**Kick-off: four-axis SCARA robot arm, 50 kg**

We sell handling robots through dealers to mid-size factories. Their customers move battery modules, crates and castings between conveyors and pallets, often in narrow cells between racks. They now use hoists, or six-axis robots that are too big for the job. They need a floor-mounted SCARA that a dealer's fitter can install in a day.

**What it must do**
- Carry 50 kg, gripper included, at 1,200 mm reach, with at least 350 mm of vertical stroke.
- Turn at least 150° each way at the shoulder and 135° at the elbow.
- Reach top speeds of at least 270°/s at the shoulder, 320°/s at the elbow, 1,000 mm/s in the lift and 550°/s at the tool.
- Repeat within ±0.05 mm in the horizontal plane.
- Hold its load when power fails.

**Limits**
- Mass: 160 kg at most, for the dealers' hoists.
- Height: 1,350 mm at most above its foot.
- Protection: IP54. Safety: ISO 10218-1.

**What it must fit**
- Plinth: supplied by the customer, with four M12 bolts on a 200 mm square.
- Grippers: they clamp on a 32 mm h7 shaft with a 10 mm key and an M18 × 1.5 draw bolt. They need at least 45 mm of free shaft.
- Our present control cabinet: 200 V servo drives, 5 kW in all. One 17 mm power cable and one 14 mm signal cable run to the robot.
- Two 6 mm air lines and 24 V signals must be available on the outer arm.

**Business**
We plan 400 a year. The arm without its cabinet should cost us no more than €10,000 to build. Processes and suppliers are open.

**Design reasoning**

**What 50 kg at 1.2 m asks**

The payload alone tilts the shoulder with 50 × 9.81 × 1.2 = 589 N m. At 297°/s (5.2 rad/s) it would also pull outward with 50 × 5.2² × 1.2 = 1.6 kN. Tilt therefore sizes the shoulder bearing, and full speed with full payload is the hard case.

I estimate 45 kg for the first arm with its drive, 41 kg for the second and 9 kg for the moving lift.

**Where the lift, motors and cables go**

| Choice | Option | At the brief's limits | Result |
|---|---|---|---|
| Lift | Raise both arms on a column | 145 kg × 9.81 × 1 m/s = 1.4 kW | Takes too much of the 5 kW |
| | Raise only a tool shaft | 59 kg × 9.81 × 1 m/s = 0.58 kW | Chosen |
| Shoulder motor | In line, in the pedestal | 160 mm motor under a deck 142 mm up; blocks the cable way | Loses |
| | Beside the axis, in the first arm | Leaves the joint hollow | Chosen |
| Lift motor | On top of the screw | Bearing block ends at 1,160 mm; 25 mm of coupling, 35 mm of shaft and a 140 mm motor make 1,360 | Too tall |
| | Beside the screw's foot, with a belt | Tower ends at 1,227 mm | Chosen |
| Cables | Arch outside the arm | Its slack sweeps between the racks | Loses |
| | Through both joints | Needs hollow reducers | Chosen |

The arms are 650 and 550 mm long. The second passes over the first, which allows ±150° at the elbow.

**Four axes from 5 kW**

Motors of 2, 1.5, 0.75 and 0.75 kW use the whole allowance.

| Axis | Gearing | Needed with 50 kg | Rated / peak |
|---|---|---|---|
| J1 shoulder | 84:30 × 32.54 = 91:1 | 130 kg m² × 4.4 rad/s² = 570 N m, shoulder alone | 460 / 1,225 N m |
| J2 elbow | 72:30 × 36.57 = 88:1 | 22 kg m² × 8.7 rad/s² = 190 N m, elbow alone | 265 / 660 N m |
| J3 lift | 32:22 belt, 20 mm lead | 59 kg × (9.81 + 3) = 756 N | 950 / 2,800 N |
| J4 tool | 1:1 belt, 30:1 strain wave | 1.33 kg m² (400 mm square box) × 17.5 rad/s² = 23 N m | 52 / 100 N m |

The inertias of J1 and J2 are estimates. When both speed up together each needs more, which must still be worked out against the peaks. J1 needs more than its rated torque only while it speeds up or brakes.

J1 and J2 use hollow cycloidal reducers with built-in main bearings, which bear 1,764 and 980 N m of tilt. Each motor drives its reducer through a ground gear pair with 0.08 mm of backlash. At the tool that makes 0.08/63/32.54 × 1,200 + 0.08/54/36.57 × 550 = 0.07 mm, before the reducers' own lost motion is added, so the ±0.05 mm needs testing.

For J4, a 50:1 strain wave set (51:1 as mounted) would turn at 4,675 rpm at the brief's 550°/s, close to its 4,800 rpm limit. At 30:1 (31:1 as mounted) it reaches 658°/s at 3,400 rpm.

**A lift from catalogue parts**

One shaft with both screw and spline grooves would be compact, but few makers list one. The cost aim decides for a separate 20 mm ball screw and a 32 mm ball spline.

The price is an offset of 130 mm between load and screw. Two guide blocks, 66 mm apart on a size 15 rail, take it: 59 × 9.81 × 130/66 = 1.1 kN each at rest, against 16 kN static. Lifting at 3 m/s² makes it 1.5 kN, and a block's screws grip with 2 kN; what sideways braking adds is still to be calculated. The nut then only lifts. The shaft's bearing sleeve, the guide rod and the ball nut have at least 0.3 mm of float each way in the carriage, so that the rail alone guides.

The J3 brake holds 4 N m × 32/22 × 2π/0.02 m = 1.8 kN against 0.58 kN of weight. J4 uses the same braked motor, which keeps one type in stock.

**Arms that are stiff before they are strong**

The first arm is a hollow beam, about 194 × 122 mm outside at mid-length, with 11 mm walls. About 750 N m there gives 750,000 × 61/15,000,000 = 3 MPa, so stiffness sets its size.

Its casting weighs about 24 kg by estimate. Iron would add some 40 kg and break the 160 kg limit, so both arms are aluminium. The pedestal does not move and can be iron. With 1,670 N m of tilt over a corner, one floor bolt sees roughly 1,670/0.283 = 5.9 kN.

**Pieces, materials and processes at 400 a year**

| Pieces | Material | Process | What it asks of the shape |
|---|---|---|---|
| Pedestal | Cast iron | Sand casting, milling | Draft, stock on seats |
| Both arms, shoulder cap | A356 | Sand casting, milling | Draft; a core for the first arm |
| Arm and tower covers | PC-ABS | Injection moulding | 4 mm walls, draft, bosses for inserts |
| Carriage, bearing blocks, sleeve, bearing cap, motor plates, nose housing, stop block | 6061-T6 | Milling | Corners a cutter can reach |
| Screw column | 6061-T6 | Sawn extrusion, milling | Constant section |
| Reducer pulley | 6061-T6 | Turning, milling | Grooves open at one end |
| Connector panel, bottom plate, brackets | DC01 | Laser cutting, some bending | Flat blanks, 2 or 3 mm |
| Elbow lid, outlet plate, lead trays | 5052-H32 | Laser cutting, some bending | Flat blanks, 2 or 3 mm |
| Cable tubes, spline hub, collars; tie plate | C45 | Turning; milling | Bores from one set-up |
| J1 stop bolt | 42CrMo4 | Turning, hardening | Two spanner flats |
| Guide rod | Hardened shaft steel | Turning of the ends | Plain diameter |
| Gaskets | Foam | Die cutting | Flat outlines |
| Encoder board | FR4 | Etching, assembly | Plain rectangle |

Sand patterns suit 400 castings a year. The covers' moulds are the main tooling cost. I accept them because moulding forms the bosses for twelve cover screws in one shot.

Reducers, motors, screw, spline, rail, bearings, belts and seals are bought.

**Cables that twist instead of bending**

The harness climbs through tubes with 42 and 31 mm bores. It is held at both ends of each twisting length. At the elbow, 150° over 420 mm is 357° per metre. Two air lines and a 19-pole socket end on a plate behind the tower.

**Keeping dust and splashes out**

Foam gaskets 2 mm thick are squeezed to 1.4 mm against steel rings, so that screw torque does not set the squeeze. Lip seals close both joints and the gap round the spline nut in the nose. The guide rod's bush has only wipers, and the spline nut has no end seals specified yet; both need splash-tight seals before the IP54 test.

**Stopping safely**

J1 and J2 rely on safety-rated soft limits. The buyer has yet to tell us whether the present cabinet offers them. The J2 pads are meant to stop their arm from top speed, at an estimated 27 kN, which needs testing. The J1 bolt is not. It is for setting at 250 mm/s, where the drive can push it with 1,225 N m/0.132 m = 9.3 kN.

**Building and servicing it**

1. Fit each arm with its reducer and motor. Build the lift unit, set it in the second arm and tension the belts.
2. Tighten the sleeve, rod and ball nut with the carriage at the bottom of its stroke, and the top block with it at the top. Plug in and tie the second arm's leads, then close its covers.
3. Lower the first arm onto the pedestal, bolt its reducer from below and push in the cable tube. Do the same with the second arm at the elbow.
4. Thread the harness down to the base and close the lids.

The panel draws out on slack leads, so that the encoders' backup cell can be changed.

**Check against the brief**

| Target | Verdict |
|---|---|
| 50 kg | To be tested; J1 tilt is estimated at 1,670 of 1,764 N m, at reduced speed |
| Reach, stroke | Met: 1,200 and 400 mm, with 1,200 and 350 asked |
| Shoulder and elbow range | Met: ±165° and ±150°, with 150° and 135° asked |
| J1 and J2 speed | Missed with 50 kg: J1 is held to 120°/s, and the second arm to 200°/s over the floor. 297 and 353°/s are meant for one axis alone with up to 20 kg; J1 tilt is then estimated at 1,650 of 1,764 N m, which needs testing. Question to the buyer: must 270 and 320°/s hold with 50 kg too? That takes at least a larger J1 reducer than the model has, still to be sized, which adds mass and cost |
| J3 and J4 speed | Met: with 50 kg, 3 m/s² within the 400 mm stroke lets J3 reach √(3 × 0.4) = 1.1 m/s; J4 turns at 658°/s |
| ±0.05 mm | To be tested: gear backlash can take 0.07 of the 0.1 mm band, and the reducers' lost motion must be added. If that is too much, J1 and J2 need encoders on their output side |
| Load held without power | Missed if the J3 belt tears: the load then falls. While the belt is whole, the J3 brake holds 1.8 kN |
| Mass, height | Height met: 1,227 of 1,350 mm. Mass to be weighed: 145 of 160 kg is an estimate. Both are before the ball screw gets its brake |
| IP54, ISO 10218-1 | To be tested and assessed, once the guide rod's bush and the spline nut have splash-tight seals |
| Plinth bolts, gripper shaft | Met: four 14 mm holes on a 200 mm square; 49.5 mm of free shaft for the 45 asked |
| Installed in a day | To be timed with a dealer's fitter |
| Cabinet, air, signals | Met: 5 kW, one gland for each cable, two 6 mm air lines and a 24 V socket |
| €10,000 | Not costed, which takes quotes before release; served by the catalogue lift parts, the shared braked motor and the sand castings |

Weak spots that stay open:
- At full stroke the tool seat is 88 mm below the foot, so the plinth must be taller than that plus the gripper. Can the buyer's customers supply one?
- With 498 mm of shaft out and shoulder and elbow braking together, the payload's 50 kg × (1.2 m × 4.4 rad/s² + 0.55 m × 8.7 rad/s²) = 503 N sideways bends the shaft alone by about 2.1 mm, and by more if the load's centre hangs below the shaft's end, so settling time needs testing. If it is too long, braking at full stroke must be gentler or the shaft stiffer.

**A load that hangs on one belt**

The J3 brake holds through its belt, and if that tears, the load falls. Before release, a spring-applied brake that such a tear trips must be added on the ball screw itself, at some mass and cost. The load turns the screw with 59 × 9.81 × 0.02/2π = 1.8 N m, and the brake must also stop what has begun to fall. Its size, its place on the screw, what senses the tear, and J1's tilt with the added mass are still to be worked out; the model that follows doesn't have it yet.

design.py (build123d, millimetres) builds the pieces and their assembly, and ends with product, the parts list, where each made piece names the folder of its shop programs. Its other words: bodies: what moves as one, the first standing still; joins: how the copies of a body hold; joints: a tree, each at 0 in the pose drawn; flexible: thin and springy; stops: copies that meet at the end of a range; couples: gears, screws, belts and cables; cables: drawn only; order: each copy with the way it comes from, and how far; show: about six seconds of the product at work; stands: false if it is held, hung or bolted down; mounted: what a wall, door or bench holds; in_place: wound, tied or threaded where it sits; yearly: how many are made in a year; spec: the ratings, loads, sizes and flows of such a product; drives: what moves each axis; tools: tool points with their payload; unit: two parts of one bought reducer or screw; tolerances: datums, sizes and fits that matter, by piece. Part 1 of 5:

FILE: design.py
"""Four-axis SCARA robot: 50 kg payload, 1200 mm reach, IP54.

Pieces of a link are drawn in that link's frame: z from the floor, the origin on the link's own joint, +x toward the next joint.
Pieces that are used more than once, and bought parts, stand on their own origin.
"""
import math
from collections import namedtuple
from functools import cache
from types import SimpleNamespace as Sizes

from build123d import *


def tan(degrees):
    return math.tan(math.radians(degrees))


def polar(r, degrees, about=(0, 0)):
    return about[0] + r * math.cos(math.radians(degrees)), about[1] + r * math.sin(math.radians(degrees))


def circle_of(count, d, start=0, about=(0, 0)):
    return [polar(d / 2, start + 360 * k / count, about) for k in range(count)]


def both_sides(points):
    return [(x, side * y) for x, y in points for side in (1, -1)]


# ---------------------------------------------------------------- axes
ARM_1, ARM_2, STROKE = 650, 550, 400       # at full stroke the tool seat is below the foot, so the robot stands on a plinth
J1_RANGE, J2_RANGE, J4_RANGE = 165, 150, 360
OVERTRAVEL = 4                  # J3 has this much room past each end of its stroke before it meets a buffer
FRONT = 180                     # J1 is at zero when the arm points over the stop lug
J1_POSE, J2_POSE = -99, 99

# ---------------------------------------------------------------- pedestal
FOOT_W, FOOT_R, FOOT_T, FOOT_PAD, FOOT_RELIEF = 256, 158, 26, 70, 4
FLOOR_BOLT_PITCH, FLOOR_BOLT_HOLE, FLOOR_DOWEL = 200, 14, (-111, 82)      # four M12 floor bolts, two 8 mm dowels
COLUMN_R, NECK_1_R, FOOT_BLEND, PEDESTAL_TOP = 124, 118, 6, 214.5
BAND = Sizes(z=198, stock=2.2, run_out=10, start=11.5)      # the neck is milled to size, so that the stop cap sweeps 2 mm clear of it; the cut starts this many degrees from the lug
PEDESTAL_ROOM_R = 100
LUG_R, LUG_W, LUG_Z, LUG_ROOT_Z = 143, 28, 199, 176
PANEL_X, PANEL_W, PANEL_Z, PANEL_T = 112, 136, (30, 152), 3
WINDOW_W, WINDOW_Z, WINDOW_R = 106, (43, 139), 12
PLATE_R, PLATE_T, PLATE_SEAT_Z = 113, 2, 9                                # bottom plate
FOAM_T, GASKET = 2, 1.4         # foam gaskets, free and squeezed
LIMITER_D = {3: 5.5, 4: 7, 5: 8}    # by screw: a steel ring in the gasket takes its preload and sets the squeeze

# ---------------------------------------------------------------- first arm
DRUM_R, DRUM_TAIL, DRUM_WALL = 122, 163, 13
DRUM_FOOT_Z, DRUM_TOP = 217, 455
DRUM_ROWS = [(248, 45), (290, 1.5), (390, 0), (449, 1.5), (DRUM_TOP, 5)]  # height, inset
BEAM_ROWS = [(30, 98, 296, 447), (200, 98, 318, 452), (350, 97, 334, 456), (500, 96, 342, 460), (ARM_1, 95, 345, 462)]  # x, half width, bottom, top
BEAM_CORNER, BEAM_WALL = 20, 11
ELBOW_R, NECK_2_R, ELBOW_BOTTOM, ELBOW_WAIST, ELBOW_TOP = 103, 100, 339, 405, 467.5
ELBOW_ROOM_R, LID_R, LID_T = 80, 96, 3
DECK_PADS = (63, 70)            # radii under the J1 motor and round the cable tube
SIDE_PAD = Sizes(x=-4, z=305, pitch=78, d=26, y=124)
TAIL_LUG = Sizes(r=132, w=26, top=280, tail=146, corner=6)
STOP_BOLT = Sizes(thread=16, l=30, run_out=4, head=18, head_l=14, flats=16, cap=24, cap_l=16)      # a urethane cap covers its head
TAIL_PLUG_Z, TAIL_PLUG_X, TAIL_BOSS_D = 284, -162, 20
CAP_INSET, CAP_RIM, CAP_DOME, CAP_SPHERE, CAP_WALL = 5.5, 12, 16, 560, 5
CAP_SCREWS = [(-135, 64), (-135, -64), (70, 87), (70, -87)]
STOP = Sizes(inner=112, outer=150, lip=157, lip_z=486, top=494, at=151.5)  # the keel meets the pads of this block just past the range of J2
STOP_PAD = Sizes(l=39, h=21, t=26, x=126)      # x: along the keel. A pad takes the 270 J of J2 at top speed in 16 mm, at 27 kN; the keel bears 60

# ---------------------------------------------------------------- second arm
NECK_2_Z, UNDERSIDE, SEAM = 470, 498, 622
TAIL_X, TAIL_R, NOSE_X, NOSE_R = -21, 112, 545, 93
TUB_DRAFT, TUB_WALL, TUB_FLOOR, TUB_RIB_Y = 2.8, 7, 8, 59
FEED_WEB = Sizes(w=14, h=26)    # ties the posts of the J3 motor to the pads of the bearing block, through which they are fed as the casting freezes
KEEL = Sizes(w=18, z=473, flat=180, end=366)
USER_PADS = (UNDERSIDE + 60, UNDERSIDE + 30)                              # their tops, at nose and tail
CHANNEL_W, CHANNEL_TOP, SCREW_INSET, NOSE_SCREW_INSET = 13, 570, 11, 9
SIDE_SCREWS_X, NOSE_SCREW_ANGLE, TAIL_SCREW_ANGLE = (60, 195, 325, 455), 61, 132
CROSS_WEB = Sizes(w=8, h=56, x=(SIDE_SCREWS_X[0], 117))     # ties the side walls to the gear case, which takes the payload's twist from them
COVER_Z, COVER_WALL, COVER_DRAFT = SEAM + GASKET, 4, 4
ROOF = Sizes(x=170, z=733, along=1500, across=252, edge=5)
HUMP = Sizes(x=100, z=779, along=760, across=294, edge=6, foot=680, inset=10.5, shoulder=165, tip=238, tip_w=76)
OUTLET = Sizes(x=311, z=725, l=68, w=88, r=8, t=2)
BUTTON_X, BUTTON_Z, BUTTON_PAD_D = -58, 761, 31
TOWER = Sizes(x=486.5, l=241, w=132, facet=31, r=26, z=801, draft=2.25, seat=750, skirt=9.5, skirt_top=787, base=11)
TOWER_CAP = [(1160, 0, 0, 0), (1180, 5, 1.5, 0.8), (1198, 14, 6, 1.6), (1212, 26, 13, 3), (1222, 42, 23, 7), (1227, 61, 38, 15)]  # height; inset at front, rear, side
TOWER_SCREWS = [(x, y) for x in (424, 548) for y in (70.5, -70.5)]
TOWER_SCREW_Z = 758
SHAFT_D, ROD_D, ROD_X, TIP_Z = 32, 20, ARM_2 - 90, 312
HOUSING = Sizes(r=63, tail=371, tail_w=84, steps=((482, 51, 49), (466, 42, 41)), bottom=451, boss=(9, 66))  # steps: top, radius round the shaft and round the rod; boss: its radius and reach
TIE = Sizes(z=371, t=21, r=36, w=36, tail=24)

# ---------------------------------------------------------------- drives
FIT = 0.04                      # comes off a spigot or shaft that slips into an H7 bore
PILOT_PLAY = 0.04               # a seat too large for the boring head is finish-milled this much over its reducer's pilot, which it centres; one diamond pin clocks the flange
DOWEL_POSITION = 0.02           # the zone of each hole of a pair of round dowels, which is reamed in one set-up
DIAMOND = Sizes(land=0.25, waist=0.6)       # of the pin's diameter: the width of its two lands, and of its head between the relieved sides
PIN_COLLAR = Sizes(over=3, t=2, room=1, play=0.2)      # it lies in a counterbore under the reducer's flange, so the pin can work neither in nor out
PIN_PRESS = 0.01                # the middle of m6
TIGHT = 0.02                    # comes off the N7 seat of an outer ring; the housing is warmed to take it
STOCK = 3                       # cast faces stand this far proud of a seat that is sunk into them
MODULE, PINION_TEETH, BACKLASH = 1.5, 30, 0.04       # off each ground gear: 0.08 in a mesh, which bears 0.11 of centre error, and 0.07 mm in all at the tool
PINION = Sizes(hub=39, l=41, face=20)
M23_PLUG = Sizes(thread=23, nut=27, body=25, l=40, nose=18, at=28, reach=32)
M16_PLUG = Sizes(thread=16, nut=20, body=18, l=27, nose=13, at=19, reach=22)
M12_PLUG = Sizes(thread=12, nut=15, body=13, l=22, nose=9, at=16, reach=18)
BIG_MOTOR = Sizes(w=100, corner=134, flange=12, pilot=95, pcd=115, screw=8, shaft=24, reach=45, key=8, key_to=15.3, end=8,     # 100 mm servo flange
                  plugs={"power": M23_PLUG, "encoder": M12_PLUG})
SMALL_MOTOR = Sizes(w=80, corner=104, flange=8, pilot=70, pcd=90, screw=6, shaft=19, reach=35, key=6, key_to=12.3, end=6,      # 80 mm servo flange
                    plugs={"power": M16_PLUG, "encoder": M12_PLUG})
MOTOR_SHOULDER, SMALL_MOTOR_L, POWER_SOCKET, ENCODER_SOCKET = 5, 140, 45, 14
# Hollow cycloidal reducers: the carrier is bolted to the lower link, the case to the upper one, which also carries the motor.
J1 = Sizes(face=160, deck=142, carrier=150, hollow=57, body=176, flange=222, flange_z=200, seat=DRUM_FOOT_Z, ratio=32.54, rim=PEDESTAL_TOP,
           case_screws=circle_of(8, 204, 22.5), case_m=8, carrier_screws=circle_of(9, 120, 20), carrier_m=10, sump=184, seal=200, cup=226, spot=150,
           case_dowels=[polar(102, 90)], case_dowel=(8, 20), carrier_dowels=[polar(60, 0)], carrier_dowel=(10, 20), neck=NECK_1_R,
           chamber=168, teeth=84, motor_z=298, motor_l=160, side=-1, bearing=(60, 78, 10), tube=48, tube_bore=42, tube_seat=54, tube_seal=(62, 8))
J2 = Sizes(face=422, deck=406, carrier=120, hollow=43, body=140, flange=181, flange_z=455, seat=NECK_2_Z, ratio=36.57, rim=ELBOW_TOP,
           case_screws=circle_of(12, 166, 15), case_m=6, carrier_screws=circle_of(8, 96, 22.5), carrier_m=8, sump=148, seal=160, cup=184, spot=152,
           case_dowels=[polar(83, 90)], case_dowel=(6, 16), carrier_dowels=[polar(48, 90)], carrier_dowel=(8, 16), neck=NECK_2_R,
           chamber=132, teeth=72, motor_z=566, motor_l=145, side=1, bearing=(45, 58, 7), tube=36, tube_bore=31, tube_seat=41, tube_seal=(50, 7))
for joint in (J1, J2):
    joint.motor_x = joint.side * MODULE * (joint.teeth + PINION_TEETH) / 2
    joint.seal_z, joint.top, joint.chamber_top = joint.flange_z - 23, joint.seat + 12, joint.motor_z - 24
    joint.bearing_z, joint.wheel_z = joint.chamber_top + 2, joint.motor_z - 43
    joint.tube_flange, joint.tube_screws = joint.tube_seat + 22, circle_of(4, joint.tube_seat + 12, 45)
MAIN_SEAL_W, WHEEL_FACE, TUBE_FLANGE_T, ORING_CORD, ORING_GROOVE = 12, 14, 6, 2, (2.65, 1.6)
LINER_T, LINER_SLIT, WEEP_D = 0.5, 1, 4
MARK = Sizes(d=3, proud=0.6)    # zero marks: a 3 mm gauge pin lies in the notches of both links when a joint is at zero
# HTD 5M belts, ISO 13050. J3's pulls 400 N at the motor's peak, and 25 mm of width bear 445 N.
PITCH, J3_BELT_W, J4_BELT_W, BELT_BACK, BELT_PLAY = 5, 25, 15, 1.7, 1
GROOVE = Sizes(depth=2.2, root=1.65, tip=0.45)                            # depth and radii
PULLEY_FLANGE, PULLEY_FLANGE_T = 3, 2
PULLEY_FACE = J4_BELT_W + 2 * BELT_PLAY
PULLEY_H = PULLEY_FACE + PULLEY_FLANGE_T
J3_TEETH, J4_TEETH, LEAD = (22, 32), 64, 20                               # the J4 belt's spans pass 8 mm clear of the J3 motor
SCREW_X, SCREW_D = 420, 20
J3_MOTOR, J4_MOTOR = (SCREW_X - 119.7, 0, 557), (ARM_2 - 365, 0, 608)     # belts 375 and 1050 long
MOTOR_PLATE = Sizes(l=90, t=10, slot=4, j3_y=58, j4_y=68, pitch=50)
MOTOR_PULLEY_HUB = 28
SCREW_PULLEY = Sizes(z=517, hub=20, bore=12, key=4, key_to=7.8, key_l=22, key_z=533)
WAVE = Sizes(z=520, seat=548, d=96, pilot=100, flange=138, flange_t=14, pcd=126, out_pcd=86, shaft=50, hollow=36, top=583, end_pcd=43, ratio=30)
WAVE_PULLEY = Sizes(z=570, web=6)
SPLINE_NUT = Sizes(d=50, l=80, flange=77, flange_t=10, pcd=62, z=410)
TOOL_SEAT = Sizes(key=10, key_depth=5, key_l=36, key_z=TIP_Z + 24, thread=18, thread_l=25)     # DIN 6885 keyway for a 10 x 8 key, and M18 x 1.5 for a hollow draw bolt
SHAFT_CLIP = Sizes(groove=30.3, w=1.6, t=1.5, d=37.5)                     # DIN 471, 32 mm shaft
SPLINE_BORE, SPLINE_JOURNAL, SPLINE_THREAD_L = 16, 25, 13
HUB_FLANGE_T, HUB_BORE, HUB_SPIGOT = 12, 36, (60, 3)
SCREW_BLOCK = Sizes(x0=394, x1=474, w=64, r=19, z=552, top=604, foot_x=426, foot_l=100, foot_w=124, foot_t=10, foot_y=50, foot_pitch=84, bearings=556)
SCREW_CAP = Sizes(x1=447, w=62, r=18, t=8, bore=22, relief=(29, 3), screw=(17, 23), gap=0.5)      # the gap under its flange lets it bear on the outer rings
SCREW_CAP_Z = SCREW_BLOCK.top + SCREW_CAP.gap
BALL_NUT = Sizes(d=36, l=57, flange=58, flats=44, flange_t=10, pcd=47)    # DIN 69051 flange
# The lower buffer is seated on its whole face at both ends. Payload, lift and rotors bring it 87 J at top speed, which take 28 of the 35 mm that it may give, at 7.5 kN.
BUFFER = Sizes(d=45, bore=24, l=50, seat=45.2, sunk=2.5, ring=6)
CARRIAGE_Z = SCREW_CAP_Z + SCREW_CAP.t + BUFFER.l - BUFFER.sunk + OVERTRAVEL + STROKE
CARRIAGE = Sizes(t=52, w=60, tail=397, neck=(514, 522), rod_depth=40, floor=4.5, floor_hole=23, pocket=44, wing_w=42, wing_t=20, wing_end=7)
CARRIAGE_TOP = CARRIAGE_Z + CARRIAGE.t
# The rail alone guides the carriage. The shaft's sleeve, the rod and the ball nut each have this much room or more in it, on level faces;
# with the carriage run to the bottom of its stroke they find their places from spline nut, bush and screw bearings, and are then tightened.
FLOAT = 0.6
SLEEVE = Sizes(d=55, flange=66, r=10, t=8, pitch=47, shoulder=41)
SLEEVE_TOP = CARRIAGE_TOP + SLEEVE.t
SHAFT_TOP = SLEEVE_TOP + SPLINE_THREAD_L
TOP_BLOCK = Sizes(z=CARRIAGE_TOP + 24, t=20, x1=447, float=1)             # its bearing floats, so that the screw can grow; it is tightened with the carriage at the top
# The payload hangs 130 mm from the ball screw. Two guide blocks take that moment into a rail on the column, 1.1 kN each at rest, so that the nut only lifts.
# The rail lies in a groove and the blocks in a slot. Each is pushed against the shoulder on the ball screw's side, which sets it straight, and is then tightened:
# the four screws of a block grip with 2 kN. The other shoulder stands clear, so that any width within the maker's tolerance goes in.
SHOULDER_ROOM = 0.2
RAIL = Sizes(x=492, z=590, l=580, w=15, h=12.5, pitch=60, end=20, groove=2.5, sink=(7.5, 5.3), waist=(7, 10, 1.5))     # size 15 profile rail; waist: from, to, depth
GUIDE = Sizes(l=57, w=34, h=24, under=4.5, holes=26, z=CARRIAGE_Z + 4, pitch=66, slot=3, play=0.03)
COLUMN = Sizes(z=570, t=10, back=387, web=6, r=28, inner_r=18, tip=-26, land=412, relief=1, front=504)
COLUMN_Y = SCREW_BLOCK.w / 2                                              # its milled land, which carries both bearing blocks
RAIL_Y = COLUMN_Y + RAIL.groove
GUIDE_Y = RAIL_Y - GUIDE.h
COLLAR = Sizes(d=50, t=7.5, nose=38, nose_l=4.5)
ROD_Z, BUSH = 362, Sizes(d=32, l=42)
NOSE_SEAL = Sizes(d=62, w=7, z=458)
HOUSING_SPIGOT, HOUSING_PLAY, HOUSING_ROOM = 4, 0.12, (82, 473)          # its spigot is only milled
BEARINGS = {"7202": (15, 35, 11), "6001": (12, 28, 8), "7005": (25, 47, 12), "60/32": (32, 58, 13)}
TIE_BEARING_Z = TIE.z + (TIE.t - BEARINGS["60/32"][2]) / 2
BRACKET = Sizes(t=2, r=2, w=56, h=52, foot=-70, back=-42, front=26, hole=42, screws=[(-58, 14), (-58, -14)])
SADDLE = Sizes(t=2, r=2, w=16, span=72, h=58, foot=19, x=-28, screw_y=48, tie_y=24)
# Tongues reach into the first arm from each joint and carry a tie for the harness: foot, upright and end from the joint's axis, and height.
TONGUE = Sizes(t=2, r=2, w=36, screw=7.5, screw_y=11, tie=8, tie_y=12)
J1.tongue, J2.tongue = Sizes(foot=40, back=58, end=220, h=50), Sizes(foot=54, back=72, end=203, h=15)
STRAP = Sizes(w=3.6, t=1.2, head=5, hole=5, round=(35, 36), flat=(57, 25))        # cable ties, their holes, and the width and height of the bundles in them
# A tray on each side of the J4 motor plate roofs the J4 belt and carries the leads, which are tied to its wall
TRAY = Sizes(t=2, r=2, x0=74, x1=365, step=130, narrow=54, inner=42, outer=78, h=34, corner=4, tie_x=(82, 150, 225), tie_z=20, tie_span=15, access=11)
# Each lead's place in a tie: from the wall, and over the tie's middle.
TRAY_WAYS = {"user": (3.3, -3.5), "J3 power": (3.8, 3), "J3 encoder": (8.5, -1.5), "J4 power": (10.8, 4), "J4 encoder": (10.8, -6), "air 1": (3.3, 3), "air 2": (3.3, -3)}
TRAY_TIES = {"Bundle tie": (-1, TRAY.tie_x[:1], 19, 14.5), "Lead tie": (-1, TRAY.tie_x[1:], 14, 11.5), "Air line tie": (1, TRAY.tie_x, 13, 6.5)}      # side, places, width and height of the bundle
RACK = Sizes(t=3, r=3, foot=18, w=138, leg=28, bottom=16, top=54, z=34, pitch=24, screw=(11, 62))      # the bracket for the base's connectors
CONNECTOR = Sizes(w=18, h=16, l=22, flange=2, wall=1.2, deep=14, plug=18, barb=0.5, play=0.1)
CONNECTOR_Y = [k * RACK.pitch for k in (2, 1, 0, -1, -2)]                 # J1 to J4, then the user's lines
SPACER = Sizes(d=7, l=40, stud=7, tapped=10)                              # spacer bolts under the arm cover's bosses
EARTH_ANGLES, PANEL_EARTH = (40, -40, 160), (10, 81.5)                    # three screws under the J1 deck, and a stud in the panel
ARM_1_EARTHS, ARM_2_EARTH, EARTH_D = [(10, 52), (10, -52)], (0, 52), 4.2  # screws in both arms; 4 mm2 wire
BOARD = Sizes(w=50, h=84, t=1.6, y=-24, z=91, stand=12, cell=(0, -14), pegs=16.9, holes=[(x, y) for x in (-20.5, 20.5) for y in (-37.5, 37.5)])
GLANDS, BASE_AIR = [(31, 100), (31, 63)], [(17, 128), (39, 128)]          # across the panel, height
CABINET_CABLES = (17, 14)                                                 # power and signals: one cable in each gland
SHOULDER_WAYS = [(d, *at) for d, at in zip((7, 7, 7, 6, 6, 5, 5, 6, 7, 5, 5, EARTH_D), [*circle_of(9, 27, 20), *circle_of(3, 9, 60)])]     # diameter and place of each lead in the J1 tube
ELBOW_WAYS = [(d, *at) for d, at in zip((6, 6, 7, 6, 5, 7, 7, 5, 5, EARTH_D), [*circle_of(8, 22, 22.5), (0, 3), (0, -3.2)])]               # and in the J2 tube
USER_SOCKET, USER_AIR = (OUTLET.x, -8), [(OUTLET.x - 19, 11), (OUTLET.x + 19, 11)]      # their elbows pass through the cover's window
TOWER_SLEEVE = Sizes(d=5.6, bore=4.2, flange=7.4, t=1)                    # it stands on the insert and takes the screw's preload off the plastic


# ---------------------------------------------------------------- helpers
def level(z):
    return Plane.XY.offset(z)


def disc(d, z0, z1, at=((0, 0),), mode=Mode.ADD, d1=None):
    """Upright cylinders from z0 to z1; with d1, cones that end at that diameter."""
    with Locations(*[(x, y, (z0 + z1) / 2) for x, y in at]):
        if d1 is None:
            Cylinder(d / 2, abs(z1 - z0), mode=mode)
        else:
            low, high = (d, d1) if z1 > z0 else (d1, d)
            Cone(low / 2, high / 2, abs(z1 - z0), mode=mode)


def bore(d, z0, z1, at=((0, 0),), d1=None):
    disc(d, z0, z1, at, Mode.SUBTRACT, d1)


def block(x0, x1, y0, y1, z0, z1, mode=Mode.ADD):
    with Locations(((x0 + x1) / 2, (y0 + y1) / 2, (z0 + z1) / 2)):
        Box(abs(x1 - x0), abs(y1 - y0), abs(z1 - z0), mode=mode)


def outline(points, plane=Plane.XY):
    """A polygon; a third number rounds that corner."""
    with BuildSketch() as sketch:
        with BuildLine():
            Polyline(*[p[:2] for p in points], close=True)
        make_face()
        for x, y, *radius in points:
            if radius:
                fillet(sketch.vertices().sort_by_distance((x, y, 0))[0], radius[0])
    return plane * sketch.sketch


def turned(profile, at=(0, 0), mode=Mode.ADD):
    """A (radius, height) profile revolved about the upright through at."""
    revolve(outline(profile, Plane((*at, 0), x_dir=(1, 0, 0), z_dir=(0, -1, 0))), Axis((*at, 0), (0, 0, 1)), mode=mode)


def rounded(length, width, r, x=0, y=0, plane=Plane.XY):
    with BuildSketch(plane) as sketch:
        with Locations((x, y)):
            RectangleRounded(length, width, r)
    return sketch.sketch


def link(x0, r0, x1, r1, plane=Plane.XY):
    """Two circles on the x axis and the tangents between them."""
    angle = math.degrees(math.acos((r0 - r1) / (x1 - x0)))
    a, b, c, d = polar(r0, angle, (x0, 0)), polar(r0, -angle, (x0, 0)), polar(r1, -angle, (x1, 0)), polar(r1, angle, (x1, 0))
    with BuildSketch(plane) as sketch:
        with BuildLine():
            ThreePointArc(a, (x0 - r0, 0), b)
            Line(b, c)
            ThreePointArc(c, (x1 + r1, 0), d)
            Line(d, a)
        make_face()
    return sketch.sketch


def drafted(sketch, z0, z1, angle, mode=Mode.ADD):
    """A flat sketch raised or sunk from z0 to z1, narrowing by the draft angle."""
    with BuildPart() as body:
        extrude(level(z0) * sketch, z1 - z0, dir=(0, 0, 1))
        sides = [f for f in body.faces() if abs(f.normal_at().Z) < 0.5]
        draft(sides, Plane((0, 0, z0), z_dir=(0, 0, z1 - z0)), angle)
    add(body.part, mode=mode)


# ---------------------------------------------------------------- outer shapes
def foot_plan(inset=0):
    with BuildSketch() as sketch:
        Rectangle(FOOT_W - 2 * inset, FOOT_W - 2 * inset)
        Circle(FOOT_R - inset, mode=Mode.INTERSECT)
        fillet(sketch.vertices(), 8)
    return sketch.sketch


@cache
def pedestal_skin():
    with BuildPart() as skin:
        drafted(foot_plan(), FOOT_T, 0, 1.5)
        fillet(skin.edges().group_by(Axis.Z)[-1], 2)
        relief = [(-FOOT_PAD - 6, 0), (FOOT_PAD + 6, 0), (FOOT_PAD - 4, FOOT_RELIEF), (-FOOT_PAD + 4, FOOT_RELIEF)]
        for plane in (Plane.XZ, Plane.YZ):
            extrude(outline(relief, plane), FOOT_W, both=True, mode=Mode.SUBTRACT)
        with BuildPart():
            toe = COLUMN_R + FOOT_BLEND + 1
            turned([(0, FOOT_T - 1), (toe, FOOT_T - 1), (toe, FOOT_T), (COLUMN_R, FOOT_T, FOOT_BLEND), (NECK_1_R + BAND.stock, PEDESTAL_TOP), (0, PEDESTAL_TOP)])
            drafted(foot_plan(2.5), FOOT_T - 1, PEDESTAL_TOP, 1.05, Mode.INTERSECT)
        drafted(rounded(40, PANEL_W + 10, 4, PANEL_X - 16), FOOT_T - 1, PANEL_Z[1] + 4, 1.2)
        lug = [(-NECK_1_R + 5, PEDESTAL_TOP), (-LUG_R, PEDESTAL_TOP), (-LUG_R, LUG_Z, 6), (-NECK_1_R, LUG_ROOT_Z - 3), (-NECK_1_R + 5, LUG_ROOT_Z - 3)]
        extrude(outline(lug, Plane.XZ), LUG_W / 2, both=True)
    return skin.part


def drum_plan(z, inset, ribs=True):
    """The drum from above: round in front, drawn out behind over the motor, with a rib under each cover screw."""
    middle, half = (DRUM_R - DRUM_TAIL) / 2, (DRUM_R + DRUM_TAIL) / 2

    def at(x, y):
        return middle + (x - middle) * (1 - inset / half), y * (1 - inset / DRUM_R)

    front, side = at(DRUM_R, 0), at(0, DRUM_R)
    with BuildSketch(level(z)) as sketch:
        with BuildLine():
            if ribs:
                ThreePointArc(front, at(*polar(DRUM_R, 20)), at(*polar(DRUM_R, 43)))
                Polyline(at(*polar(DRUM_R, 43)), at(*polar(DRUM_R + 4, 47)), at(*polar(DRUM_R + 4, 56)), at(*polar(DRUM_R, 60)))
                ThreePointArc(at(*polar(DRUM_R, 60)), at(*polar(DRUM_R, 75)), side)
                TangentArc(side, at(-128, 80), tangent=(-1, 0))
                Polyline(at(-128, 80), at(-138, 79), at(-151, 62), at(-152, 53))
                TangentArc(at(-DRUM_TAIL, 0), at(-152, 53), tangent=(0, 1))
            else:
                ThreePointArc(front, at(*polar(DRUM_R, 45)), side)
                TangentArc(side, at(-128, 80), tangent=(-1, 0))
                Line(at(-128, 80), at(-152, 53))
                TangentArc(at(-DRUM_TAIL, 0), at(-152, 53), tangent=(0, 1))
            mirror(about=Plane.XZ)
        make_face()
    return sketch.sketch


def beam_section(x, half, bottom, top, wall=0):
    """Crowned above, below and at the sides, with round corners; the crowns leave the mould's parting with draft."""
    half, bottom, top = half - wall, bottom + wall, top - wall
    crown, bulge, middle = 3, 5, (bottom + top) / 2
    with BuildSketch(Plane.YZ.offset(x)) as sketch:
        with BuildLine():
            y, z0, z1 = half - bulge, bottom + crown, top - crown
            for side in (1, -1):
                TangentArc((0, top), (side * y, z1), tangent=(side, -tan(1.2)))
                ThreePointArc((side * y, z1), (side * half, middle), (side * y, z0))
                TangentArc((0, bottom), (side * y, z0), tangent=(side, tan(1.2)))
        make_face()
        fillet(sketch.vertices().filter_by(lambda v: abs(v.X) > 1), BEAM_CORNER - wall)
    return sketch.sketch


def stop_plan(outer, inner=STOP.inner, pad=STOP_PAD.t):
    """A sector round the elbow whose end faces, with a pad on them, lie flat against the keel."""
    def corner(r, side):
        return polar(r, 180 - side * (180 - STOP.at - math.degrees(math.asin((KEEL.w / 2 + pad) / r))), (ARM_1, 0))

    with BuildSketch() as sketch:
        with BuildLine():
            ThreePointArc(corner(outer, 1), (ARM_1 - outer, 0), corner(outer, -1))
            Line(corner(outer, -1), corner(inner, -1))
            ThreePointArc(corner(inner, -1), (ARM_1 - inner, 0), corner(inner, 1))
            Line(corner(inner, 1), corner(outer, 1))
        make_face()
    return sketch.sketch


def sideways(sketch, reach, angle=1.5):
    """A sketch in XZ, standing out to both sides with draft."""
    for side in (1, -1):
        extrude(sketch, reach, dir=(0, side, 0), taper=angle)


@cache
def first_arm_skin():
    with BuildPart() as skin:
        loft([drum_plan(z, inset) for z, inset in DRUM_ROWS], ruled=True)
        disc(2 * NECK_1_R, DRUM_FOOT_Z, DRUM_ROWS[1][0] + 6, d1=2 * NECK_1_R + 1)
        loft([beam_section(*row) for row in BEAM_ROWS])
        with BuildSketch(Plane.XZ.move(Pos(ARM_1, 0, 0))):
            with BuildLine():
                ThreePointArc((NECK_2_R - 1, ELBOW_BOTTOM), (ELBOW_R, ELBOW_WAIST), (NECK_2_R, ELBOW_TOP))
                Polyline((NECK_2_R, ELBOW_TOP), (0, ELBOW_TOP), (0, ELBOW_BOTTOM), (NECK_2_R - 1, ELBOW_BOTTOM))
            make_face()
        revolve(axis=Axis((ARM_1, 0, 0), (0, 0, 1)))
        fillet(skin.edges(Select.NEW), 5)
        extrude(level(ELBOW_TOP) * stop_plan(STOP.outer, NECK_2_R - 4, 0), 13, dir=(0, 0, -1))
        with BuildSketch(Plane.XZ) as pad:
            with Locations((SIDE_PAD.x, SIDE_PAD.z)):
                SlotCenterToCenter(SIDE_PAD.pitch, SIDE_PAD.d + 5)
        sideways(pad.sketch, SIDE_PAD.y, 1.2)
        root, tail, half = -NECK_1_R + 8, -TAIL_LUG.tail, TAIL_LUG.w / 2
        extrude(outline([(root, -half), (root, half), (tail, half, TAIL_LUG.corner), (tail, -half, TAIL_LUG.corner)], level(DRUM_FOOT_Z)), TAIL_LUG.top - DRUM_FOOT_Z, dir=(0, 0, 1))
        with Locations(Plane.YZ.offset(TAIL_PLUG_X)):
            disc(TAIL_BOSS_D, 0, 24, [(0, TAIL_PLUG_Z)])
    return skin.part


def dome(z, radius, x=0):
    """All that lies under a sphere with its top at z."""
    with BuildPart() as ball:
        with BuildSketch(Plane.XZ.move(Pos(x, 0, 0))):
            with BuildLine():
                rim = (0.4 * radius, z - radius * (1 - math.sqrt(1 - 0.4 ** 2)))
                TangentArc((0, z), rim, tangent=(1, 0))
                Polyline(rim, (rim[0], z - 0.3 * radius), (0, z - 0.3 * radius), (0, z))
            make_face()
        revolve(axis=Axis((x, 0, 0), (0, 0, 1)))
    return ball.part


@cache
def shoulder_cap_skin(wall=0):
    z, middle = DRUM_TOP + GASKET, (DRUM_R - DRUM_TAIL) / 2
    top = z + CAP_RIM + CAP_DOME
    with BuildPart() as skin:
        drafted(drum_plan(0, CAP_INSET + 2 * wall, ribs=False), z - wall, top + 2, 6)
        add(dome(top - wall, CAP_SPHERE - wall, middle), mode=Mode.INTERSECT)
        fillet(skin.faces().filter_by(GeomType.SPHERE)[0].edges(), 3)
        if not wall:
            with BuildPart():
                drafted(drum_plan(0, CAP_INSET), z, top, 6)
                add(dome(top - 2.5, CAP_SPHERE, middle), mode=Mode.INTERSECT)
    return skin.part


def arm_plan(inset=0):
    return link(TAIL_X, TAIL_R - inset, NOSE_X, NOSE_R - inset)


SIDE_LEAN = math.degrees(math.asin((TAIL_R - NOSE_R) / (NOSE_X - TAIL_X)))


def half_width(x, inset=0):
    return (TAIL_R - inset) / math.cos(math.radians(SIDE_LEAN)) - (x - TAIL_X) * tan(SIDE_LEAN)


# x, y and the outward direction of each screw that holds the arm cover
COVER_SCREWS = [(x, side * y, side * way) for side in (1, -1) for x, y, way in (
    (*polar(TAIL_R - SCREW_INSET, TAIL_SCREW_ANGLE, (TAIL_X, 0)), TAIL_SCREW_ANGLE),
    *((x, half_width(x, SCREW_INSET), 90 - SIDE_LEAN) for x in SIDE_SCREWS_X),
    (*polar(NOSE_R - NOSE_SCREW_INSET, NOSE_SCREW_ANGLE, (NOSE_X, 0)), NOSE_SCREW_ANGLE))]
COVER_SCREWS_XY = [p[:2] for p in COVER_SCREWS]


def channel(x, y, way, width, length=30):
    """A slot that runs from x, y outward."""
    with BuildSketch() as sketch:
        with Locations(polar(length / 2, way, (x, y))):
            SlotCenterToCenter(length, width, rotation=way)
    return sketch.sketch


@cache
def second_arm_skin():
    with BuildPart() as skin:
        drafted(arm_plan(), SEAM, UNDERSIDE, TUB_DRAFT)
        fillet(skin.edges().group_by(Axis.Z)[0], 2.5)
        disc(2 * NECK_2_R, NECK_2_Z, UNDERSIDE + 1, d1=2 * NECK_2_R + 1.5)
        with BuildPart() as keel:
            drafted(rounded(KEEL.end - 80, KEEL.w + 0.5, 2, (KEEL.end + 80) / 2), UNDERSIDE + 1, KEEL.z, 1.2)
            extrude(outline([(KEEL.flat, KEEL.z), (KEEL.end + 2, KEEL.z), (KEEL.end + 2, UNDERSIDE + 0.5)], Plane.XZ), KEEL.w, both=True, mode=Mode.SUBTRACT)
        drafted(rounded(12, 46, 3, NOSE_X + NOSE_R - 8), USER_PADS[0], UNDERSIDE + 3, 1)       # pad for the user's brackets
        drafted(rounded(14, 46, 3, TAIL_X - TAIL_R + 9), USER_PADS[1], UNDERSIDE + 8, 1)
    return skin.part


def roof(top, wall):
    """All that lies under a roof which is arched along the arm and crowned across it."""
    along, across, half = top.along - wall, top.across - wall, 125
    centre = Vector(top.x, 0, top.z - top.along)
    with BuildPart() as under:
        with BuildSketch(Plane(centre, x_dir=(0, 1, 0), z_dir=(1, 0, 0)).rotated((0, -28, 0))):
            with BuildLine():
                eaves = along - half ** 2 / 2 / across
                Bezier((-half, eaves), (0, 2 * along - eaves), (half, eaves))
                Polyline((half, eaves), (half, along - 260), (-half, along - 260), (-half, eaves))
            make_face()
        revolve(axis=Axis(centre, (0, 1, 0)), revolution_arc=56)
    return under.part


def roofed(plan, z, top, wall):
    with BuildPart() as body:
        drafted(plan, z, top.z + 3, COVER_DRAFT)
        add(roof(top, wall), mode=Mode.INTERSECT)
        fillet(body.faces().filter_by(GeomType.PLANE, reverse=True).sort_by(Axis.Z)[-1].edges(), max(top.edge - wall, 1.5))
    return body.part


def hump_plan(inset):
    inset += HUMP.inset
    a = polar(TAIL_R - inset, 90 - SIDE_LEAN, (TAIL_X, 0))
    w = inset - HUMP.inset
    b, c = (HUMP.shoulder - 0.35 * w, half_width(HUMP.shoulder, inset)), (HUMP.tip - w, HUMP.tip_w / 2 - 0.5 * w)
    with BuildSketch() as sketch:
        with BuildLine():
            ThreePointArc(a, (TAIL_X - TAIL_R + inset, 0), (a[0], -a[1]))
            Polyline(a, b, c, (c[0], -c[1]), (b[0], -b[1]), (a[0], -a[1]))
        make_face()
        fillet(sketch.vertices().filter_by_position(Axis.X, 100, 300), 24 - w)
    return sketch.sketch


def faceted(length, width, grow, r, x, z):
    """A section of the tower: a facet at each corner, blended into the sides."""
    with BuildSketch(level(z)) as sketch:
        with Locations((x, 0)):
            Rectangle(length, width)
        chamfer(sketch.vertices(), TOWER.facet + 2 * grow * (1 - math.sqrt(0.5)))
        fillet(sketch.vertices(), r)
    return sketch.sketch


def tower_plan(grow, z=0):
    return faceted(TOWER.l + 2 * grow, TOWER.w + 2 * grow, grow, TOWER.r + grow, TOWER.x, z)


def outlet_plan(grow=0):
    return rounded(OUTLET.l + 2 * grow, OUTLET.w + 2 * grow, OUTLET.r + grow, OUTLET.x)


@cache
def arm_cover_skin(wall=0):
    """The outside of the arm cover; with a wall, the room under it."""
    below = 2 * bool(wall)
    with BuildPart() as skin:
        add(roofed(arm_plan(wall - below * tan(COVER_DRAFT)), COVER_Z - below, ROOF, wall))
        add(roofed(hump_plan(wall), HUMP.foot, HUMP, wall))
        if not wall:
            fillet(skin.edges(Select.NEW), 3)
        drafted(tower_plan(TOWER.base - wall + wall * tan(TOWER.draft)), TOWER.seat - wall, COVER_Z + 12, -TOWER.draft)
        if wall:
            fillet(skin.edges().filter_by_position(Axis.X, OUTLET.x, ARM_2 + NOSE_R).group_by(Axis.Z)[-1], wall / 2)      # under the tower's seat
        else:
            fillet(skin.edges(Select.NEW), 3)
        drafted(outlet_plan(2 - wall), OUTLET.z - wall, OUTLET.z - 25, -5)
        drafted(outlet_plan(2 + wall), OUTLET.z - wall, OUTLET.z + 12, -5, Mode.SUBTRACT)
        disc(BUTTON_PAD_D - 2 * wall, BUTTON_Z - wall, BUTTON_Z - 12, [(BUTTON_X, 0)], d1=BUTTON_PAD_D - 2 * wall + 3)
        bore(BUTTON_PAD_D + 2 * wall, BUTTON_Z - wall, BUTTON_Z + 12, [(BUTTON_X, 0)], d1=BUTTON_PAD_D + 2 * wall + 3)
    return skin.part


@cache
def tower_skin(wall=0):
    """The outside of the tower cover; with a wall, the room in it."""
    foot, lean, sunk = TOWER.seat + GASKET, tan(TOWER.draft), 0.3 * wall
    start, end = TOWER_CAP[0][0], TOWER_CAP[-1][0]
    grow = -(start - TOWER.z) * lean - wall
    with BuildPart() as skin:
        drafted(tower_plan(TOWER.skirt - wall + wall * lean), foot - wall, TOWER.skirt_top - sunk, TOWER.draft)
        shoulder = TOWER.skirt - wall - (TOWER.skirt_top - sunk - foot) * lean
        slope = math.degrees(math.atan((shoulder + wall - sunk * lean) / (TOWER.z - TOWER.skirt_top)))
        drafted(tower_plan(shoulder), TOWER.skirt_top - sunk, TOWER.z - sunk, slope)
        drafted(tower_plan(sunk * lean - wall), TOWER.z - sunk, start, TOWER.draft)
        loft([faceted(TOWER.l + 2 * grow - front - rear + 2 * ease, TOWER.w + 2 * (grow - side + ease), grow, TOWER.r + grow, TOWER.x + (rear - front) / 2,
                      z - wall * ((z - start) / (end - start)) ** 2)
              for z, front, rear, side in TOWER_CAP for ease in [0.6 * wall * ((z - start) / (end - start)) ** 6]])
    return skin.part


def housing_flange_plan():
    with BuildSketch() as sketch:
        with BuildLine():
            corner = (HOUSING.tail, HOUSING.tail_w / 2)
            far = math.hypot(ARM_2 - corner[0], corner[1])
            touch = polar(HOUSING.r, 180 - math.degrees(math.asin(corner[1] / far) + math.acos(HOUSING.r / far)), (ARM_2, 0))
            ThreePointArc(touch, (ARM_2 + HOUSING.r, 0), (touch[0], -touch[1]))
            Polyline(touch, corner, (corner[0], -corner[1]), (touch[0], -touch[1]))
        make_face()
        fillet(sketch.vertices().group_by(Axis.X)[0], 16)
    return sketch.sketch


HOUSING_PLUG_X, HOUSING_PLUG_Z = ARM_2 - 4, 490


def housing_plan():
    """The flange, with the boss round its grease plug."""
    r, reach = HOUSING.boss
    with BuildSketch() as sketch:
        add(housing_flange_plan())
        with Locations((HOUSING_PLUG_X, reach - r)):
            Circle(r)
        fillet(sketch.vertices().sort_by_distance((HOUSING_PLUG_X, reach, 0)).filter_by(lambda v: v.Y > reach - r + 1)[:2], 12)
    return sketch.sketch


def housing_step_plan(step):
    _, round_shaft, round_rod = HOUSING.steps[step]
    return link(ROD_X, round_rod, ARM_2, round_shaft)


@cache
def nose_housing_skin():
    with BuildPart() as skin:
        extrude(level(UNDERSIDE) * housing_plan(), UNDERSIDE - HOUSING.steps[0][0], dir=(0, 0, -1))
        for step, bottom in enumerate((HOUSING.steps[1][0], HOUSING.bottom)):
            extrude(level(bottom) * housing_step_plan(step), HOUSING.steps[step][0] - bottom, dir=(0, 0, 1))
    return skin.part


# ---------------------------------------------------------------- holes and seats
UP, DOWN = (0, 0, 1), (0, 0, -1)
COARSE = {3: 0.5, 4: 0.7, 5: 0.8, 6: 1, 8: 1.25, 10: 1.5, 16: 2}
CLEAR = {3: 3.4, 4: 4.5, 5: 5.5, 6: 6.6, 8: 9, 10: 11}
LEAD_IN = 0.5
EDGE_BREAK = 0.3                # on the cut edges that a hand meets
# kind: drill (through), blind, tap (blind), tap through, ream (blind), sink (flat floor), seat (H7, with a lead-in), room (clearance bore)
Holes = namedtuple("Holes", "kind d depth at way pitch")


def holes(kind, d, depth, points, z=None, way=DOWN, pitch=None):
    """Holes whose mouths lie at the points (at height z), cut along way."""
    return Holes(kind, d, depth, [tuple(p) if z is None else (*p, z) for p in points], way, pitch or COARSE.get(d))


def span(kind, d, z0, z1, at=(0, 0)):
    return holes(kind, d, abs(z1 - z0), [at], z0, UP if z1 > z0 else DOWN)


def tap_drill(h):
    return round(h.d - h.pitch + 0.001, 1)


def cut_holes(*groups):
    for h in groups:
        r, lead = h.d / 2, [(h.d / 2 + LEAD_IN, 0), (h.d / 2, LEAD_IN)]
        if h.kind == "tap":
            core, end = tap_drill(h) / 2, h.depth + 2.5 * h.pitch
            side = [(r, 0), (r, h.depth), (core, h.depth), (core, end), (0, end + core * tan(20))]
        elif h.kind == "ream":
            side = [(r, 0), (r, h.depth), (r - 0.1, h.depth), (r - 0.1, h.depth + 1), (0, h.depth + 1 + (r - 0.1) * tan(20))]
        elif h.kind == "blind":
            side = [(r, 0), (r, h.depth), (0, h.depth + r * tan(20))]
        else:
            side = [*(lead if h.kind == "seat" else [(r, 0)]), (r, h.depth), (0, h.depth)]
        with BuildPart(mode=Mode.PRIVATE) as tool:
            turned([(0, 0), *side])
        add([Plane(p, z_dir=h.way).location * tool.part for p in h.at], mode=Mode.SUBTRACT)


def shifted(points, x, y=0):
    return [(px + x, py + y) for px, py in points]


def collar_seats(dowel, points, z, way=DOWN):
    return holes("sink", dowel[0] + PIN_COLLAR.over + PIN_COLLAR.room, PIN_COLLAR.t + PIN_COLLAR.play, points, z, way)


def dowel_holes(dowel, points, z, way=DOWN):
    """Each dowel sits half its length deep."""
    return holes("ream", dowel[0], dowel[1] / 2 + 0.5, points, z, way)


def zero_marks(j, x, z, depth, way):
    return holes("sink", MARK.d, depth, [polar(j.neck + MARK.proud, a, (x, 0)) for a in (-90, 90)], z, way)


def weep_holes(j, x, angles):
    """They drain the cup over the main seal."""
    start = j.neck + 3
    return {f"weep {a}": holes("drill", WEEP_D, start - j.cup / 2 + 2, [polar(start, a, (x, 0))], j.seal_z + MAIN_SEAL_W + WEEP_D / 2 + 0.3, inward(a)) for a in angles}


def tongue_screws(j):
    return both_sides([(j.tongue.foot + TONGUE.screw, TONGUE.screw_y)])


def lower_joint(j, x):
    """The cup of the link under a reducer: rim, main seal, grease sump, carrier pilot and the cable tube's seat."""
    at = (x, 0)
    return dict(
        cup=span("room", j.cup, j.rim, j.seal_z + MAIN_SEAL_W, at), seal=span("seat", j.seal, j.seal_z + MAIN_SEAL_W, j.seal_z, at),
        sump=span("room", j.sump, j.seal_z, j.face + 4, at), pilot=span("seat", j.carrier + PILOT_PLAY, j.face + 4, j.face, at),
        dowels=dowel_holes(j.carrier_dowel, shifted(j.carrier_dowels, x), j.face), zero_marks=zero_marks(j, x, j.rim, 12 if j is J1 else 8, DOWN),
        collar=collar_seats(j.carrier_dowel, shifted(j.carrier_dowels, x), j.face),
        carrier=holes("drill", CLEAR[j.carrier_m], j.face - j.deck, shifted(j.carrier_screws, x), j.face),
        spot=span("room", j.spot, j.deck - STOCK, j.deck, at), tube=span("seat", j.tube_seat, j.deck, j.face, at),
        tube_screws=holes("tap", 4, 8, shifted(j.tube_screws, x), j.deck, UP))


def upper_joint(j, name):
    """The gear case of the link over a reducer: case pilot, centre gear bearing, tube seal and motor seat.
    The passage is bored H7 together with the bearing's seat, and is the datum of the motor's pilot."""
    motor, bearing_top = (j.motor_x, 0), j.bearing_z + j.bearing[2]
    return {f"{name} {key}": value for key, value in dict(
        pilot=span("seat", j.body + PILOT_PLAY, j.seat, j.top + 2), case=holes("tap", j.case_m, 2.25 * j.case_m, j.case_screws, j.seat, UP),
        dowels=dowel_holes(j.case_dowel, j.case_dowels, j.seat, UP), collar=collar_seats(j.case_dowel, j.case_dowels, j.seat, UP), zero_marks=zero_marks(j, 0, j.seat, 10, UP),
        bearing=span("seat", j.bearing[1] - TIGHT, j.chamber_top, bearing_top), passage=span("room", j.tube + 6, j.motor_z - j.tube_seal[1], bearing_top),
        relief=span("room", j.bearing[1] - 6, bearing_top, bearing_top + 1.5),
        seal=span("seat", j.tube_seal[0], j.motor_z, j.motor_z - j.tube_seal[1]), motor=span("seat", BIG_MOTOR.pilot, j.motor_z, j.motor_z - 4, motor),
        pinion=span("room", 54, j.motor_z - 4, j.motor_z - 50, motor), screw_room=span("room", 30, j.motor_z - 50, j.motor_z - 60, motor),
        motor_screws=holes("tap", BIG_MOTOR.screw, 16, circle_of(4, BIG_MOTOR.pcd, 45, motor), j.motor_z),
        bracket=holes("tap", 5, 10, tongue_screws(j) if j is J1 else BRACKET.screws, j.motor_z),
        earth=holes("tap", 5, 9, ARM_1_EARTHS if j is J1 else [ARM_2_EARTH], j.motor_z)).items()}


def inward(degrees):
    return (*(round(v, 6) for v in polar(-1, degrees)), 0)


PANEL_SCREWS = [(y, z) for y in (-61, 61) for z in (37, 91, 145)]
DRAIN_ANGLE, DRAIN_Z, DRAIN_R = -68, 169, 116
PEDESTAL = dict(
    **lower_joint(J1, 0), **weep_holes(J1, 0, (60, 120)),
    floor_bolts=holes("drill", FLOOR_BOLT_HOLE, FOOT_T, circle_of(4, FLOOR_BOLT_PITCH * math.sqrt(2), 45), 0, UP),
    floor_dowels=holes("ream through", 8, FOOT_T, both_sides([FLOOR_DOWEL]), 0, UP),
    plate=span("room", 2 * PLATE_R + 2, 0, PLATE_SEAT_Z), plate_screws=holes("tap", 4, 9, circle_of(6, 2 * PLATE_R - 12, 30), PLATE_SEAT_Z, UP),
    earth=holes("tap", 5, 9, [polar(J1.spot / 2 - 8, a) for a in EARTH_ANGLES], J1.deck, UP),
    saddle=holes("tap", 5, 10, both_sides([(SADDLE.x, SADDLE.screw_y)]), J1.deck, UP), rack=holes("tap", 5, 10, both_sides([RACK.screw]), J1.deck, UP),
    panel=holes("tap", 4, 9, [(PANEL_X, y, z) for y, z in PANEL_SCREWS], way=(-1, 0, 0)),
    drain_seat=holes("sink", 19, 7, [polar(DRAIN_R + 7, DRAIN_ANGLE)], DRAIN_Z, inward(DRAIN_ANGLE)),
    drain=holes("tap", 10, 11, [polar(DRAIN_R, DRAIN_ANGLE)], DRAIN_Z, inward(DRAIN_ANGLE), 1),
    drain_way=holes("drill", 6, DRAIN_R - J1.sump / 2 + 2, [polar(DRAIN_R, DRAIN_ANGLE)], DRAIN_Z, inward(DRAIN_ANGLE)))
STOP_SCREWS, STOP_DOWELS = [polar(136, 180 + side * 8, (ARM_1, 0)) for side in (-1, 1)], [(ARM_1 - r, 0) for r in (122, 140)]
STOP_DOWEL = (12, 24)           # the dowels take the blow, and the screws hold the block down
SIDE_PAD_X = [SIDE_PAD.x + k * SIDE_PAD.pitch / 2 for k in (-1, 1)]
ELBOW_DRAIN_Z = J2.face + 6.5   # the grease drain runs between the sump's floor and the main seal's seat
FIRST_ARM = dict(
    **upper_joint(J1, "J1"), **lower_joint(J2, ARM_1), **weep_holes(J2, ARM_1, (35, -35)),
    cap=holes("tap", 5, 11, CAP_SCREWS, DRUM_TOP), stop_block=holes("tap", 8, 16, STOP_SCREWS, ELBOW_TOP), stop_dowels=dowel_holes(STOP_DOWEL, STOP_DOWELS, ELBOW_TOP),
    stop_bolt=holes("tap", STOP_BOLT.thread, STOP_BOLT.l + 4, [(-TAIL_LUG.r, 0)], DRUM_FOOT_Z, UP),
    stop_mouth=holes("blind", STOP_BOLT.thread + 0.25, STOP_BOLT.run_out + 1, [(-TAIL_LUG.r, 0)], DRUM_FOOT_Z, UP),
    lid=holes("tap", 4, 9, circle_of(6, 2 * LID_R - 15, 0, (ARM_1, 0)), ELBOW_BOTTOM, UP),
    tongue=holes("tap", 5, 10, [(ARM_1 - x, y) for x, y in tongue_screws(J2)], J2.deck, UP),
    left_pad=holes("tap", 8, 9, [(x, SIDE_PAD.y) for x in SIDE_PAD_X], SIDE_PAD.z, (0, -1, 0)),
    right_pad=holes("tap", 8, 9, [(x, -SIDE_PAD.y) for x in SIDE_PAD_X], SIDE_PAD.z, (0, 1, 0)),
    fill=holes("tap", 10, 11, [(TAIL_PLUG_X, 0)], TAIL_PLUG_Z, (1, 0, 0), 1),
    fill_way=holes("drill", 6, J1.motor_x - TAIL_PLUG_X - 24, [(TAIL_PLUG_X, 0)], TAIL_PLUG_Z, (1, 0, 0)),
    drain=holes("tap", 10, 11, [(ARM_1 + ELBOW_R, 0)], ELBOW_DRAIN_Z, (-1, 0, 0), 1),
    drain_way=holes("drill", 4, ELBOW_R - J2.sump / 2 + 2, [(ARM_1 + ELBOW_R, 0)], ELBOW_DRAIN_Z, (-1, 0, 0)))


def plate_screws(motor, y):
    return both_sides([(motor[0] + k * MOTOR_PLATE.pitch / 2, y) for k in (-1, 1)])


BLOCK_SCREWS = both_sides([(SCREW_BLOCK.foot_x + k * SCREW_BLOCK.foot_pitch / 2, SCREW_BLOCK.foot_y) for k in (-1, 1)])
BLOCK_DOWELS = both_sides([(SCREW_BLOCK.foot_x, SCREW_BLOCK.foot_y)])
HOUSING_DOWEL = (385, 0)
HOUSING_SCREWS = both_sides([polar(57.5, 25, (ARM_2, 0)), polar(57.5, 75, (ARM_2, 0)), (HOUSING_DOWEL[0], 28)])
WAVE_SCREWS, J2_FILL = circle_of(8, WAVE.pcd, 22.5), (0, -52)

SECOND_ARM = dict(
    **upper_joint(J2, "J2"),
    fill=holes("tap", 10, 11, [J2_FILL], J2.motor_z, pitch=1), fill_way=holes("drill", 6, J2.motor_z - J2.chamber_top + 4, [J2_FILL], J2.motor_z),
    belt_way=span("room", 44, UNDERSIDE, UNDERSIDE + TUB_FLOOR, (SCREW_X, 0)),      # a new J3 belt dips through it, under the end of the ball screw
    wave_spot=span("room", WAVE.flange + 2, WAVE.seat + STOCK, WAVE.seat, (ARM_2, 0)), wave=span("seat", WAVE.pilot, WAVE.seat, UNDERSIDE, (ARM_2, 0)),
    wave_screws=holes("tap", 5, 13, shifted(WAVE_SCREWS, ARM_2), WAVE.seat), rod=holes("drill", ROD_D + 4, TUB_FLOOR + 2, [(ROD_X, 0)], UNDERSIDE, UP),
    housing=holes("tap", 4, 10, HOUSING_SCREWS, UNDERSIDE, UP), housing_dowel=holes("ream", 5, 8, [HOUSING_DOWEL], UNDERSIDE, UP),
    block=holes("tap", 6, 13, BLOCK_SCREWS, SCREW_BLOCK.z), block_dowels=holes("ream", 6, 9, BLOCK_DOWELS, SCREW_BLOCK.z),
    j3_plate=holes("tap", 6, 12, plate_screws(J3_MOTOR, MOTOR_PLATE.j3_y), J3_MOTOR[2] - MOTOR_PLATE.t),
    j4_plate=holes("tap", 6, 14, plate_screws(J4_MOTOR, MOTOR_PLATE.j4_y), J4_MOTOR[2] - MOTOR_PLATE.t),
    cover=holes("drill", CLEAR[5], SEAM - CHANNEL_TOP, COVER_SCREWS_XY, SEAM), cover_heads=holes("sink", 10, 2, COVER_SCREWS_XY, CHANNEL_TOP - 2, UP),
    nose_pad=holes("tap", 5, 9, [(NOSE_X + NOSE_R - 2, y, z) for y in (-14, 14) for z in (511, 536)], way=(-1, 0, 0)),
    tail_pad=holes("tap", 4, 6, [(TAIL_X - TAIL_R + 2, y, 517) for y in (-14, 14)], way=(1, 0, 0)),
    left_mark=holes("blind", 3, 3.5, [(SIDE_SCREWS_X[-1], half_width(SIDE_SCREWS_X[-1]), 595)], way=(0, -1, 0)),
    right_mark=holes("blind", 3, 3.5, [(SIDE_SCREWS_X[-1], -half_width(SIDE_SCREWS_X[-1]), 595)], way=(0, 1, 0)))


# ---------------------------------------------------------------- castings
# The iron is stress relieved, and the A356 aged to T6, before it is machined.
@cache
def pedestal_casting():
    with BuildPart() as casting:
        add(pedestal_skin())
        turned([(0, 0), (PEDESTAL_ROOM_R, 0), (PEDESTAL_ROOM_R - 5, J1.deck - STOCK, 10), (0, J1.deck - STOCK)], mode=Mode.SUBTRACT)
    return casting.part


def window_plan(plane=Plane.XY):
    return rounded(WINDOW_W, WINDOW_Z[1] - WINDOW_Z[0], WINDOW_R, 0, sum(WINDOW_Z) / 2, plane)


def band_plan():
    """The cut round the neck, from one side of the stop lug to the other."""
    with BuildSketch() as sketch:
        with BuildLine(mode=Mode.PRIVATE):
            path = CenterArc((0, 0), NECK_1_R + BAND.run_out, FRONT + BAND.start, 360 - 2 * BAND.start)
        SlotArc(path, 2 * BAND.run_out)
    return sketch.sketch


def make_pedestal():
    with BuildPart() as pedestal:
        add(pedestal_casting())
        extrude(level(BAND.z) * band_plan(), PEDESTAL_TOP - BAND.z, dir=UP, mode=Mode.SUBTRACT)
        block(PANEL_X, FOOT_W, -FOOT_W / 2, FOOT_W / 2, PANEL_Z[0] - 2, PANEL_Z[1] + 2, Mode.SUBTRACT)
        extrude(window_plan(Plane.YZ.offset(PANEL_X)), -36, mode=Mode.SUBTRACT)
        cut_holes(*PEDESTAL.values())
    return pedestal.part


def gear_chamber(j, mode=Mode.ADD):
    """The cast room for the centre gear and its grease."""
    turned([(0, j.top), (j.chamber / 2, j.top), (j.chamber / 2 - 2, j.chamber_top, 6), (0, j.chamber_top)], mode=mode)


@cache
def first_arm_room():
    """What the core leaves hollow, from the drum through the beam to the elbow."""
    with BuildPart() as room:
        loft([beam_section(*row, BEAM_WALL) for row in BEAM_ROWS])
        bore(2 * ELBOW_R + 4, J2.deck - STOCK, ELBOW_TOP, [(ARM_1, 0)])
        block(ARM_1 - STOP.outer - 4, ARM_1, -ELBOW_R, ELBOW_R, ELBOW_TOP - 26, ELBOW_TOP, Mode.SUBTRACT)
        disc(2 * ELBOW_ROOM_R, ELBOW_BOTTOM - 1, J2.deck - STOCK, [(ARM_1, 0)])
        extrude(drum_plan(J1.motor_z - STOCK, DRUM_WALL, ribs=False), DRUM_TOP + 1 - J1.motor_z + STOCK, dir=UP)
        bore(17, J1.motor_z - STOCK, DRUM_TOP + 1, CAP_SCREWS[:2])
        bore(22, J1.motor_z - STOCK, DRUM_TOP + 1, CAP_SCREWS[2:])
        for x, r in zip((J1.motor_x, 0), DECK_PADS):
            bore(2 * r, J1.motor_z - STOCK, J1.motor_z, [(x, 0)])
    return room.part


def make_first_arm():
    with BuildPart() as arm:
        add(first_arm_skin())
        add(first_arm_room(), mode=Mode.SUBTRACT)
        gear_chamber(J1, Mode.SUBTRACT)
        cut_holes(*FIRST_ARM.values())
    return arm.part


CAP_Z, CAP_EAR, CAP_POCKET = DRUM_TOP + GASKET, 7, 12


def cap_pocket_way(x, y):
    return math.copysign(139 if x < 0 else 51, y)


@cache
def shoulder_cap_casting():
    with BuildPart() as cap:
        add(shoulder_cap_skin())
        with BuildPart(mode=Mode.SUBTRACT):
            add(shoulder_cap_skin(CAP_WALL))
            bore(26, CAP_Z - CAP_WALL, CAP_Z + 30, CAP_SCREWS, d1=29)
        for x, y in CAP_SCREWS:
            drafted(channel(x, y, cap_pocket_way(x, y), CAP_POCKET), CAP_Z + CAP_EAR + 2, CAP_Z + 30, -6, Mode.SUBTRACT)
    return cap.part


SHOULDER_CAP = dict(screws=holes("drill", CLEAR[5], CAP_EAR, CAP_SCREWS, CAP_Z + CAP_EAR))


def make_shoulder_cap():
    with BuildPart() as cap:
        add(shoulder_cap_casting())
        for x, y in CAP_SCREWS:
            extrude(level(CAP_Z + CAP_EAR) * channel(x, y, cap_pocket_way(x, y), CAP_POCKET), 2, dir=UP, mode=Mode.SUBTRACT)
        cut_holes(*SHOULDER_CAP.values())
    return cap.part


def hub_plan():
    """The gear case over the elbow, with the motor's seat."""
    with BuildSketch() as sketch:
        Circle(J2.chamber / 2 + 12)
        with Locations((J2.motor_x, 0)):
            Circle(BIG_MOTOR.pilot / 2 + 6)
        with Locations(*circle_of(4, BIG_MOTOR.pcd, 45, (J2.motor_x, 0))[::3]):
            Circle(10)
        fillet(sketch.vertices().filter_by(lambda v: abs(v.Y) > 1), 6)
    return sketch.sketch


def tub_pads():
    """Plan and top of each pad in the second arm that carries a drive."""
    j3, j4 = (motor[2] - MOTOR_PLATE.t for motor in (J3_MOTOR, J4_MOTOR))
    return [(hub_plan(), J2.motor_z),
            *((rounded(SCREW_BLOCK.foot_l + 14, 18, 8, SCREW_BLOCK.foot_x + 7, side * SCREW_BLOCK.foot_y), SCREW_BLOCK.z) for side in (1, -1)),
            *((rounded(17, 17, 8, x, y), j3) for x, y in plate_screws(J3_MOTOR, MOTOR_PLATE.j3_y)),
            *((rounded(17, 17, 8, x, y), j4) for x, y in plate_screws(J4_MOTOR, MOTOR_PLATE.j4_y))]
